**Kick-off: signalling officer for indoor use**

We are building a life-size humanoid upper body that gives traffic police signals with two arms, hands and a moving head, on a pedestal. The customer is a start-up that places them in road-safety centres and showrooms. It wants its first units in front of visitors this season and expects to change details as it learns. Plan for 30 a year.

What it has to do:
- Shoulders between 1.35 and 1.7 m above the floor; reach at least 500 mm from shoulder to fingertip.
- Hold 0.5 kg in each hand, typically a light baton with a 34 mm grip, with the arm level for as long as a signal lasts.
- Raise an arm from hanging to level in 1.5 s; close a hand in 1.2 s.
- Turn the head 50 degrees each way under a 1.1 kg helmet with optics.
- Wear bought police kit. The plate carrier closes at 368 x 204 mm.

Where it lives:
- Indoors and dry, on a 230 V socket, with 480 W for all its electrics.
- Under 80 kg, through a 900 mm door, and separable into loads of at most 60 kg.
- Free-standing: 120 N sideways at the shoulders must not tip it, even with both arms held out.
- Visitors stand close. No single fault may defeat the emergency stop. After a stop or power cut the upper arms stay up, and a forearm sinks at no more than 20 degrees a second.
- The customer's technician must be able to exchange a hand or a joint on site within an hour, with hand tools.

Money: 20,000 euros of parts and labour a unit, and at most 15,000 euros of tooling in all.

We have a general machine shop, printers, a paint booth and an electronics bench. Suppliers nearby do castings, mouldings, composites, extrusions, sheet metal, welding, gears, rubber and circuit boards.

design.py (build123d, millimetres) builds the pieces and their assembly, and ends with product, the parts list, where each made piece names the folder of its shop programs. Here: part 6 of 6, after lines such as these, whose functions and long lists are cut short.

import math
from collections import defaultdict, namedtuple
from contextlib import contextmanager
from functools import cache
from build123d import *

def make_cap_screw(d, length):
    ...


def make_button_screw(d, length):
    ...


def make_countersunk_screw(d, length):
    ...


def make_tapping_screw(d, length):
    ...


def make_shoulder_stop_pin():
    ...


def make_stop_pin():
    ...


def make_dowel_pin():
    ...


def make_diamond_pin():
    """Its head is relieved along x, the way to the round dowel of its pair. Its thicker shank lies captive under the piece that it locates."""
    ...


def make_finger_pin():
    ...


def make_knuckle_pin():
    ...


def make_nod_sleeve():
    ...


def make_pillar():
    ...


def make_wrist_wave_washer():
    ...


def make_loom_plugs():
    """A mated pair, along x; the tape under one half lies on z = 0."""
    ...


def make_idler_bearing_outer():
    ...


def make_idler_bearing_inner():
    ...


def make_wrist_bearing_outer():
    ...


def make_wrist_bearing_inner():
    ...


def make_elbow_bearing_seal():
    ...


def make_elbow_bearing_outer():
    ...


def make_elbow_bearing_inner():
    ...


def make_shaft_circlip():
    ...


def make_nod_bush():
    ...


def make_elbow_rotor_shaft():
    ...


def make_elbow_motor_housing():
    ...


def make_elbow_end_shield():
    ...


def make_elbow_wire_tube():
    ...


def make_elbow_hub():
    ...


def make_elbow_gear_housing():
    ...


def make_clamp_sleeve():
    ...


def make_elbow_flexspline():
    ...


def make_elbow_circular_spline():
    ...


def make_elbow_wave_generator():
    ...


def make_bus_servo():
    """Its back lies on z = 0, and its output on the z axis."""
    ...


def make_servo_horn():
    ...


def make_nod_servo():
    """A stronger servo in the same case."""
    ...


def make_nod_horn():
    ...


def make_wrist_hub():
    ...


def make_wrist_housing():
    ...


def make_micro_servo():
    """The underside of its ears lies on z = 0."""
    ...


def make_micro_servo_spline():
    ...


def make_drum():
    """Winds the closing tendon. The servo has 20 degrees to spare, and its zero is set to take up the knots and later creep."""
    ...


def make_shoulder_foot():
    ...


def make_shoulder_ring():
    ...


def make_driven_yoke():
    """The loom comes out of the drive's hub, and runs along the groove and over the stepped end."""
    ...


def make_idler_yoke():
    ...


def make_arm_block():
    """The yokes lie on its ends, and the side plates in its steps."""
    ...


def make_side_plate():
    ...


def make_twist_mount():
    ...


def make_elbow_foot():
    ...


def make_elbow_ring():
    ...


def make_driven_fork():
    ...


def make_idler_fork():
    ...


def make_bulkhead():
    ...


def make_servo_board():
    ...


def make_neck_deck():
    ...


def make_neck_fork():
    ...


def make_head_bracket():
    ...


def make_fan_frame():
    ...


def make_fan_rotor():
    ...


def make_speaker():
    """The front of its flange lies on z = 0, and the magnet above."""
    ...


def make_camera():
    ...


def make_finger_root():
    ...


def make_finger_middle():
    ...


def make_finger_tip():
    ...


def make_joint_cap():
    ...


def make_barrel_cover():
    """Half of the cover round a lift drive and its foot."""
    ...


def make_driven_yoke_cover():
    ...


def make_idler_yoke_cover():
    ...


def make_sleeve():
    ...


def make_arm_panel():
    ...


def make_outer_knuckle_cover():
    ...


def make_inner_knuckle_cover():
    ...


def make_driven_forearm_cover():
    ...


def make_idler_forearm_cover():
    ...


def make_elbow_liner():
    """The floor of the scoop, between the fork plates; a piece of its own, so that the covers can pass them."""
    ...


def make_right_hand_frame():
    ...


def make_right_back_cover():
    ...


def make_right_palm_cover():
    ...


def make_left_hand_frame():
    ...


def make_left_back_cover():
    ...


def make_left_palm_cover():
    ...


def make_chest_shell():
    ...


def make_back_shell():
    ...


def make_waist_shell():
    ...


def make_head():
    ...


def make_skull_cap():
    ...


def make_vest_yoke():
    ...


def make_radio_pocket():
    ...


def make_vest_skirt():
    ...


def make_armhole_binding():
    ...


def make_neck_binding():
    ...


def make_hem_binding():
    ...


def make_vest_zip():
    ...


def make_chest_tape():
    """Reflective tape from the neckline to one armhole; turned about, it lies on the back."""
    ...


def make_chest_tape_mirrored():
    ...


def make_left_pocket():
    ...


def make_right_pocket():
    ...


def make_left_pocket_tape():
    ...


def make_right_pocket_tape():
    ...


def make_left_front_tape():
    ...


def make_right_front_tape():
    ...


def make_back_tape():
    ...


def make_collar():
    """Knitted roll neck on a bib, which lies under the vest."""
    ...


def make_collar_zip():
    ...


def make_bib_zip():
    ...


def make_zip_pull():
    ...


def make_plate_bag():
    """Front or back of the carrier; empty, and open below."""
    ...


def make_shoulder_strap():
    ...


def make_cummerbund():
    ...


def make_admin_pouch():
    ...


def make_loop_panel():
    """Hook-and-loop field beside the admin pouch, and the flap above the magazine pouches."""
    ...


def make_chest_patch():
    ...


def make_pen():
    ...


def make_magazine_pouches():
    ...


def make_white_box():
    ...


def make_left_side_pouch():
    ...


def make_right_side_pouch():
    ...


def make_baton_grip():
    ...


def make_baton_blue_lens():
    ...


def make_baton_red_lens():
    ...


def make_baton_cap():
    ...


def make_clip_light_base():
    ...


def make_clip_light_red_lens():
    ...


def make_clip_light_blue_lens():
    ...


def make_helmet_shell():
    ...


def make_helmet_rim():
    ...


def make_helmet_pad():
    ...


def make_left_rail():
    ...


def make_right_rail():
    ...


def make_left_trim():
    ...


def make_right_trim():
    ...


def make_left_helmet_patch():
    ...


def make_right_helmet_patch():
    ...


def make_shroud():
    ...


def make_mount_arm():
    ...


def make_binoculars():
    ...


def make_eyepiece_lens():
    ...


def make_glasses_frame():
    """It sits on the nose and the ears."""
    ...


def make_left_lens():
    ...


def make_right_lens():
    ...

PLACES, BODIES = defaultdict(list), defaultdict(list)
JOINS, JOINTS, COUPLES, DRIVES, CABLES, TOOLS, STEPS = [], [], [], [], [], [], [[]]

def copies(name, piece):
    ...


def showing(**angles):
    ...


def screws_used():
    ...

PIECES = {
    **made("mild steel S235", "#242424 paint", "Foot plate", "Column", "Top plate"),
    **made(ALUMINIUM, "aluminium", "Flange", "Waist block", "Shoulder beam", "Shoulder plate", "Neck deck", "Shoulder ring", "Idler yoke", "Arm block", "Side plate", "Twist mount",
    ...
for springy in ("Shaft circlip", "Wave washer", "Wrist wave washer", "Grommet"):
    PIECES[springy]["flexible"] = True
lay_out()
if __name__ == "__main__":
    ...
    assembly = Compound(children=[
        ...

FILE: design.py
        *copies("Shoulder foot", make_shoulder_foot()),  # Shoulder foot
        *copies("Dowel pin", make_dowel_pin()),  # Dowel pin
        *copies("Diamond pin", make_diamond_pin()),  # Diamond pin
        *copies("Shoulder stop pin", make_shoulder_stop_pin()),  # Shoulder stop pin
        *copies("Shoulder ring", make_shoulder_ring()),  # Shoulder ring
        *copies("Loom plugs", make_loom_plugs()),  # Loom plugs
        *copies("Barrel cover", make_barrel_cover()),  # Barrel cover
        *copies("Driven yoke", make_driven_yoke()),  # Driven yoke
        *copies("Twist mount", make_twist_mount()),  # Twist mount
        *copies("Elbow gear housing", make_elbow_gear_housing()),  # Elbow gear housing
        *copies("Elbow bearing outer", make_elbow_bearing_outer()),  # Elbow bearing outer
        *copies("Elbow bearing inner", make_elbow_bearing_inner()),  # Elbow bearing inner
        *copies("Elbow bearing seal", make_elbow_bearing_seal()),  # Elbow bearing seal
        *copies("Clamp sleeve", make_clamp_sleeve()),  # Clamp sleeve
        *copies("Elbow hub", make_elbow_hub()),  # Elbow hub
        *copies("Elbow flexspline", make_elbow_flexspline()),  # Elbow flexspline
        *copies("Elbow circular spline", make_elbow_circular_spline()),  # Elbow circular spline
        *copies("Elbow motor housing", make_elbow_motor_housing()),  # Elbow motor housing
        *copies("Elbow rotor shaft", make_elbow_rotor_shaft()),  # Elbow rotor shaft
        *copies("Elbow end shield", make_elbow_end_shield()),  # Elbow end shield
        *copies("Elbow wave generator", make_elbow_wave_generator()),  # Elbow wave generator
        *copies("Elbow wire tube", make_elbow_wire_tube()),  # Elbow wire tube
        *copies("Side plate", make_side_plate()),  # Side plate
        *copies("Arm block", make_arm_block()),  # Arm block
        *copies("Idler yoke", make_idler_yoke()),  # Idler yoke
        *copies("Idler bearing outer", make_idler_bearing_outer()),  # Idler bearing outer
        *copies("Idler bearing inner", make_idler_bearing_inner()),  # Idler bearing inner
        *copies("Sleeve", make_sleeve()),  # Sleeve
        *copies("Arm panel", make_arm_panel()),  # Arm panel
        *copies("Driven yoke cover", make_driven_yoke_cover()),  # Driven yoke cover
        *copies("Joint cap", make_joint_cap()),  # Joint cap
        *copies("Idler yoke cover", make_idler_yoke_cover()),  # Idler yoke cover
        *copies("Elbow foot", make_elbow_foot()),  # Elbow foot
        *copies("Stop pin", make_stop_pin()),  # Stop pin
        *copies("Elbow ring", make_elbow_ring()),  # Elbow ring
        *copies("Outer knuckle cover", make_outer_knuckle_cover()),  # Outer knuckle cover
        *copies("Inner knuckle cover", make_inner_knuckle_cover()),  # Inner knuckle cover
        *copies("Driven fork", make_driven_fork()),  # Driven fork
        *copies("Bulkhead", make_bulkhead()),  # Bulkhead
        *copies("Bus servo", make_bus_servo()),  # Bus servo
        *copies("Servo horn", make_servo_horn()),  # Servo horn
        *copies("Wrist housing", make_wrist_housing()),  # Wrist housing
        *copies("Wrist bearing outer", make_wrist_bearing_outer()),  # Wrist bearing outer
        *copies("Wrist bearing inner", make_wrist_bearing_inner()),  # Wrist bearing inner
        *copies("Wrist hub", make_wrist_hub()),  # Wrist hub
        *copies("Wrist wave washer", make_wrist_wave_washer()),  # Wrist wave washer
        *copies("Shaft circlip", make_shaft_circlip()),  # Shaft circlip
        *copies("Pillar", make_pillar()),  # Pillar
        *copies("Servo board", make_servo_board()),  # Servo board
        *copies("Left hand frame", make_left_hand_frame()),  # Left hand frame
        *copies("Micro servo", make_micro_servo()),  # Micro servo
        *copies("Micro servo spline", make_micro_servo_spline()),  # Micro servo spline

        *copies("Drum", make_drum()),  # Drum
        *copies("Left palm cover", make_left_palm_cover()),  # Left palm cover
        *copies("Finger middle", make_finger_middle()),  # Finger middle
        *copies("Finger tip", make_finger_tip()),  # Finger tip
        *copies("Finger pin", make_finger_pin()),  # Finger pin
        *copies("Finger root", make_finger_root()),  # Finger root
        *copies("Knuckle pin", make_knuckle_pin()),  # Knuckle pin
        *copies("Left back cover", make_left_back_cover()),  # Left back cover
        *copies("Idler fork", make_idler_fork()),  # Idler fork
        *copies("Elbow liner", make_elbow_liner()),  # Elbow liner
        *copies("Idler forearm cover", make_idler_forearm_cover()),  # Idler forearm cover
        *copies("Driven forearm cover", make_driven_forearm_cover()),  # Driven forearm cover
        *copies("Right hand frame", make_right_hand_frame()),  # Right hand frame
        *copies("Right palm cover", make_right_palm_cover()),  # Right palm cover
        *copies("Right back cover", make_right_back_cover()),  # Right back cover
        *copies("Neck deck", make_neck_deck()),  # Neck deck
        *copies("Neck fork", make_neck_fork()),  # Neck fork
        *copies("Nod bush", make_nod_bush()),  # Nod bush
        *copies("Head bracket", make_head_bracket()),  # Head bracket
        *copies("Nod servo", make_nod_servo()),  # Nod servo
        *copies("Nod horn", make_nod_horn()),  # Nod horn
        *copies("Nod sleeve", make_nod_sleeve()),  # Nod sleeve
        *copies("Head", make_head()),  # Head
        *copies("Camera", make_camera()),  # Camera
        *copies("Skull cap", make_skull_cap()),  # Skull cap
        *copies("Chest shell", make_chest_shell()),  # Chest shell
        *copies("Speaker", make_speaker()),  # Speaker
        *copies("Back shell", make_back_shell()),  # Back shell
        *copies("Fan frame", make_fan_frame()),  # Fan frame
        *copies("Fan rotor", make_fan_rotor()),  # Fan rotor
        *copies("Waist shell", make_waist_shell()),  # Waist shell
        *copies("Collar", make_collar()),  # Collar
        *copies("Collar zip", make_collar_zip()),  # Collar zip
        *copies("Bib zip", make_bib_zip()),  # Bib zip
        *copies("Zip pull", make_zip_pull()),  # Zip pull
        *copies("Vest yoke", make_vest_yoke()),  # Vest yoke
        *copies("Vest skirt", make_vest_skirt()),  # Vest skirt
        *copies("Armhole binding", make_armhole_binding()),  # Armhole binding
        *copies("Neck binding", make_neck_binding()),  # Neck binding
        *copies("Hem binding", make_hem_binding()),  # Hem binding
        *copies("Vest zip", make_vest_zip()),  # Vest zip
        *copies("Chest tape", make_chest_tape()),  # Chest tape
        *copies("Chest tape mirrored", make_chest_tape_mirrored()),  # Chest tape mirrored
        *copies("Left pocket", make_left_pocket()),  # Left pocket
        *copies("Right pocket", make_right_pocket()),  # Right pocket
        *copies("Radio pocket", make_radio_pocket()),  # Radio pocket
        *copies("Left pocket tape", make_left_pocket_tape()),  # Left pocket tape
        *copies("Right pocket tape", make_right_pocket_tape()),  # Right pocket tape
        *copies("Left front tape", make_left_front_tape()),  # Left front tape
        *copies("Right front tape", make_right_front_tape()),  # Right front tape
        *copies("Back tape", make_back_tape()),  # Back tape
        *copies("Cummerbund", make_cummerbund()),  # Cummerbund
        *copies("Shoulder strap", make_shoulder_strap()),  # Shoulder strap
        *copies("Plate bag", make_plate_bag()),  # Plate bag
        *copies("Admin pouch", make_admin_pouch()),  # Admin pouch
        *copies("Loop panel", make_loop_panel()),  # Loop panel
        *copies("Magazine pouches", make_magazine_pouches()),  # Magazine pouches
        *copies("Left side pouch", make_left_side_pouch()),  # Left side pouch
        *copies("Right side pouch", make_right_side_pouch()),  # Right side pouch
        *copies("Chest patch", make_chest_patch()),  # Chest patch
        *copies("Pen", make_pen()),  # Pen
        *copies("White box", make_white_box()),  # White box
        *copies("Baton grip", make_baton_grip()),  # Baton grip
        *copies("Baton blue lens", make_baton_blue_lens()),  # Baton blue lens
        *copies("Baton red lens", make_baton_red_lens()),  # Baton red lens
        *copies("Baton cap", make_baton_cap()),  # Baton cap
        *copies("Clip light base", make_clip_light_base()),  # Clip light base
        *copies("Clip light blue lens", make_clip_light_blue_lens()),  # Clip light blue lens
        *copies("Clip light red lens", make_clip_light_red_lens()),  # Clip light red lens
        *copies("Glasses frame", make_glasses_frame()),  # Glasses frame
        *copies("Left lens", make_left_lens()),  # Left lens
        *copies("Right lens", make_right_lens()),  # Right lens
        *copies("Helmet pad", make_helmet_pad()),  # Helmet pad
        *copies("Helmet shell", make_helmet_shell()),  # Helmet shell
        *copies("Helmet rim", make_helmet_rim()),  # Helmet rim
        *copies("Left rail", make_left_rail()),  # Left rail
        *copies("Right rail", make_right_rail()),  # Right rail
        *copies("Left trim", make_left_trim()),  # Left trim
        *copies("Right trim", make_right_trim()),  # Right trim
        *copies("Left helmet patch", make_left_helmet_patch()),  # Left helmet patch
        *copies("Right helmet patch", make_right_helmet_patch()),  # Right helmet patch
        *copies("Shroud", make_shroud()),  # Shroud
        *copies("Mount arm", make_mount_arm()),  # Mount arm
        *copies("Binoculars", make_binoculars()),  # Binoculars
        *copies("Eyepiece lens", make_eyepiece_lens()),  # Eyepiece lens
        *copies("Button screw M2.5x6", make_button_screw(2.5, 6)),  # Button screw M2.5x6
        *copies("Button screw M3x6", make_button_screw(3, 6)),  # Button screw M3x6
        *copies("Button screw M3x8", make_button_screw(3, 8)),  # Button screw M3x8
        *copies("Button screw M4x10", make_button_screw(4, 10)),  # Button screw M4x10
        *copies("Button screw M4x12", make_button_screw(4, 12)),  # Button screw M4x12
        *copies("Button screw M4x16", make_button_screw(4, 16)),  # Button screw M4x16
        *copies("Button screw M5x10", make_button_screw(5, 10)),  # Button screw M5x10
        *copies("Cap screw M2x5", make_cap_screw(2, 5)),  # Cap screw M2x5
        *copies("Cap screw M2x12", make_cap_screw(2, 12)),  # Cap screw M2x12
        *copies("Cap screw M2x14", make_cap_screw(2, 14)),  # Cap screw M2x14
        *copies("Cap screw M2x25", make_cap_screw(2, 25)),  # Cap screw M2x25
        *copies("Cap screw M2.5x5", make_cap_screw(2.5, 5)),  # Cap screw M2.5x5
        *copies("Cap screw M2.5x6", make_cap_screw(2.5, 6)),  # Cap screw M2.5x6
        *copies("Cap screw M2.5x8", make_cap_screw(2.5, 8)),  # Cap screw M2.5x8
        *copies("Cap screw M2.5x18", make_cap_screw(2.5, 18)),  # Cap screw M2.5x18
        *copies("Cap screw M3x6", make_cap_screw(3, 6)),  # Cap screw M3x6
        *copies("Cap screw M3x8", make_cap_screw(3, 8)),  # Cap screw M3x8
        *copies("Cap screw M3x10", make_cap_screw(3, 10)),  # Cap screw M3x10
        *copies("Cap screw M3x12", make_cap_screw(3, 12)),  # Cap screw M3x12
        *copies("Cap screw M3x16", make_cap_screw(3, 16)),  # Cap screw M3x16
        *copies("Cap screw M3x18", make_cap_screw(3, 18)),  # Cap screw M3x18
        *copies("Cap screw M4x6", make_cap_screw(4, 6)),  # Cap screw M4x6
        *copies("Cap screw M4x8", make_cap_screw(4, 8)),  # Cap screw M4x8
        *copies("Cap screw M4x10", make_cap_screw(4, 10)),  # Cap screw M4x10
        *copies("Cap screw M5x20", make_cap_screw(5, 20)),  # Cap screw M5x20
        *copies("Cap screw M8x25", make_cap_screw(8, 25)),  # Cap screw M8x25
        *copies("Countersunk screw M2.5x8", make_countersunk_screw(2.5, 8)),  # Countersunk screw M2.5x8
        *copies("Countersunk screw M2.5x12", make_countersunk_screw(2.5, 12)),  # Countersunk screw M2.5x12
        *copies("Countersunk screw M3x8", make_countersunk_screw(3, 8)),  # Countersunk screw M3x8
        *copies("Countersunk screw M4x10", make_countersunk_screw(4, 10)),  # Countersunk screw M4x10
        *copies("Countersunk screw M4x12", make_countersunk_screw(4, 12)),  # Countersunk screw M4x12
        *copies("Countersunk screw M4x16", make_countersunk_screw(4, 16)),  # Countersunk screw M4x16
        *copies("Countersunk screw M5x16", make_countersunk_screw(5, 16)),  # Countersunk screw M5x16
        *copies("Countersunk screw M6x16", make_countersunk_screw(6, 16)),  # Countersunk screw M6x16
        *copies("Tapping screw 2.2x6.5", make_tapping_screw(2.2, 6.5)),  # Tapping screw 2.2x6.5
        *copies("Tapping screw 2.2x8", make_tapping_screw(2.2, 8)),  # Tapping screw 2.2x8
        *copies("Tapping screw 2.2x9.5", make_tapping_screw(2.2, 9.5)),  # Tapping screw 2.2x9.5
        *copies("Tapping screw 2.2x13", make_tapping_screw(2.2, 13)),  # Tapping screw 2.2x13
        *copies("Tapping screw 2.9x9.5", make_tapping_screw(2.9, 9.5)),  # Tapping screw 2.9x9.5
        *copies("Tapping screw 2.9x16", make_tapping_screw(2.9, 16)),  # Tapping screw 2.9x16
    ])

    # Supply rails:
    #   230 V mains -> sealed supply on the foot; the pedestal is earthed at its own screw.
    #   24 V 20 A, supply -> feed cable -> power board (20 A fuse, clamp diode for braking energy).
    #   24 V switched, two relays in series -> a 10 A fuse and a loom (24 V, 0 V, CAN pair) to each arm, 4 A to the neck.
    #     Each of the stop button's contacts opens one relay. The controller watches both, and closes them again only on a reset from the remote control, after a precharge.
    #     At a stop the shoulder brakes close (53 N at the hand slips them), and a resistor behind each arm's fuse brakes its motors: a forearm stays, or sinks at 15 degrees a second at most.
    #     A two-pole relay, its coil beside that of the first stop relay, keeps both resistors off a live rail; the precharge runs past the second stop relay. The controller watches this relay too, and drops all three when one drops. The controller also stops when an arm's boards fall silent.
    #     In an arm the loom runs from drive board to drive board: pitch, lift, twist, elbow, and on to the forearm's servo board.
    #     With every drive at its rated torque and full speed an arm takes 2 x 2.05 + 2 x 0.8 + 1 = 6.7 A; the controller slows a move that would take more.
    #     A drive board feeds its motor's three leads (2 A rated and 5 A peak; 0.9 and 2.2 at twist and elbow) and its brake's two (0.2 A), and reads both encoder magnets.
    #   7.4 V, two rails of 5 A on each servo board -> the wrist (2.7 A) and the five finger servos (3 A); in the trunk, the neck's turn (2.7 A) and nod (3.8 A).
    #   5 V 3 A, power board -> computer, fan and amplifier (loudspeaker); computer -> the two cameras by USB. These stay on at a stop.
    product = {
        "name": "Traffic police humanoid torso",
        "yearly": 30,
        "pieces": PIECES | screws_used(),
        "bodies": dict(BODIES),
        "joins": JOINS,
        "joints": JOINTS,
        "couples": COUPLES,
        "drives": DRIVES,
        "tools": TOOLS,
        "cables": CABLES,
        "order": STEPS[0],
        "show": [
            {"move": showing(right_twist=-80, right_wrist=0, right_hand=(0, 0), left_lift=45, neck_turn=-30, neck_nod=-4), "seconds": 1.5},
            {"move": showing(left_lift=85, left_twist=-60, left_elbow=100, left_wrist=-60, left_hand=(40, 0), right_pitch=15, neck_turn=30, neck_nod=4), "seconds": 1.5},
            {"move": showing(left_elbow=30, left_pitch=15, left_hand=(5, 20), right_lift=60), "seconds": 1},
            {"move": showing(left_lift=88, left_pitch=0, left_twist=0, left_elbow=0, left_wrist=0, left_hand=(0, 0), right_lift=84, right_pitch=0, right_twist=0, right_elbow=10, neck_turn=-20), "seconds": 1},
            {"move": showing(left_lift=91, right_twist=88, right_elbow=81, right_wrist=50, right_hand=(51, 10), neck_turn=4, neck_nod=0), "seconds": 1},
        ],
        "spec": {"grams": 72000, "volts": 230, "watts": 480},
    }
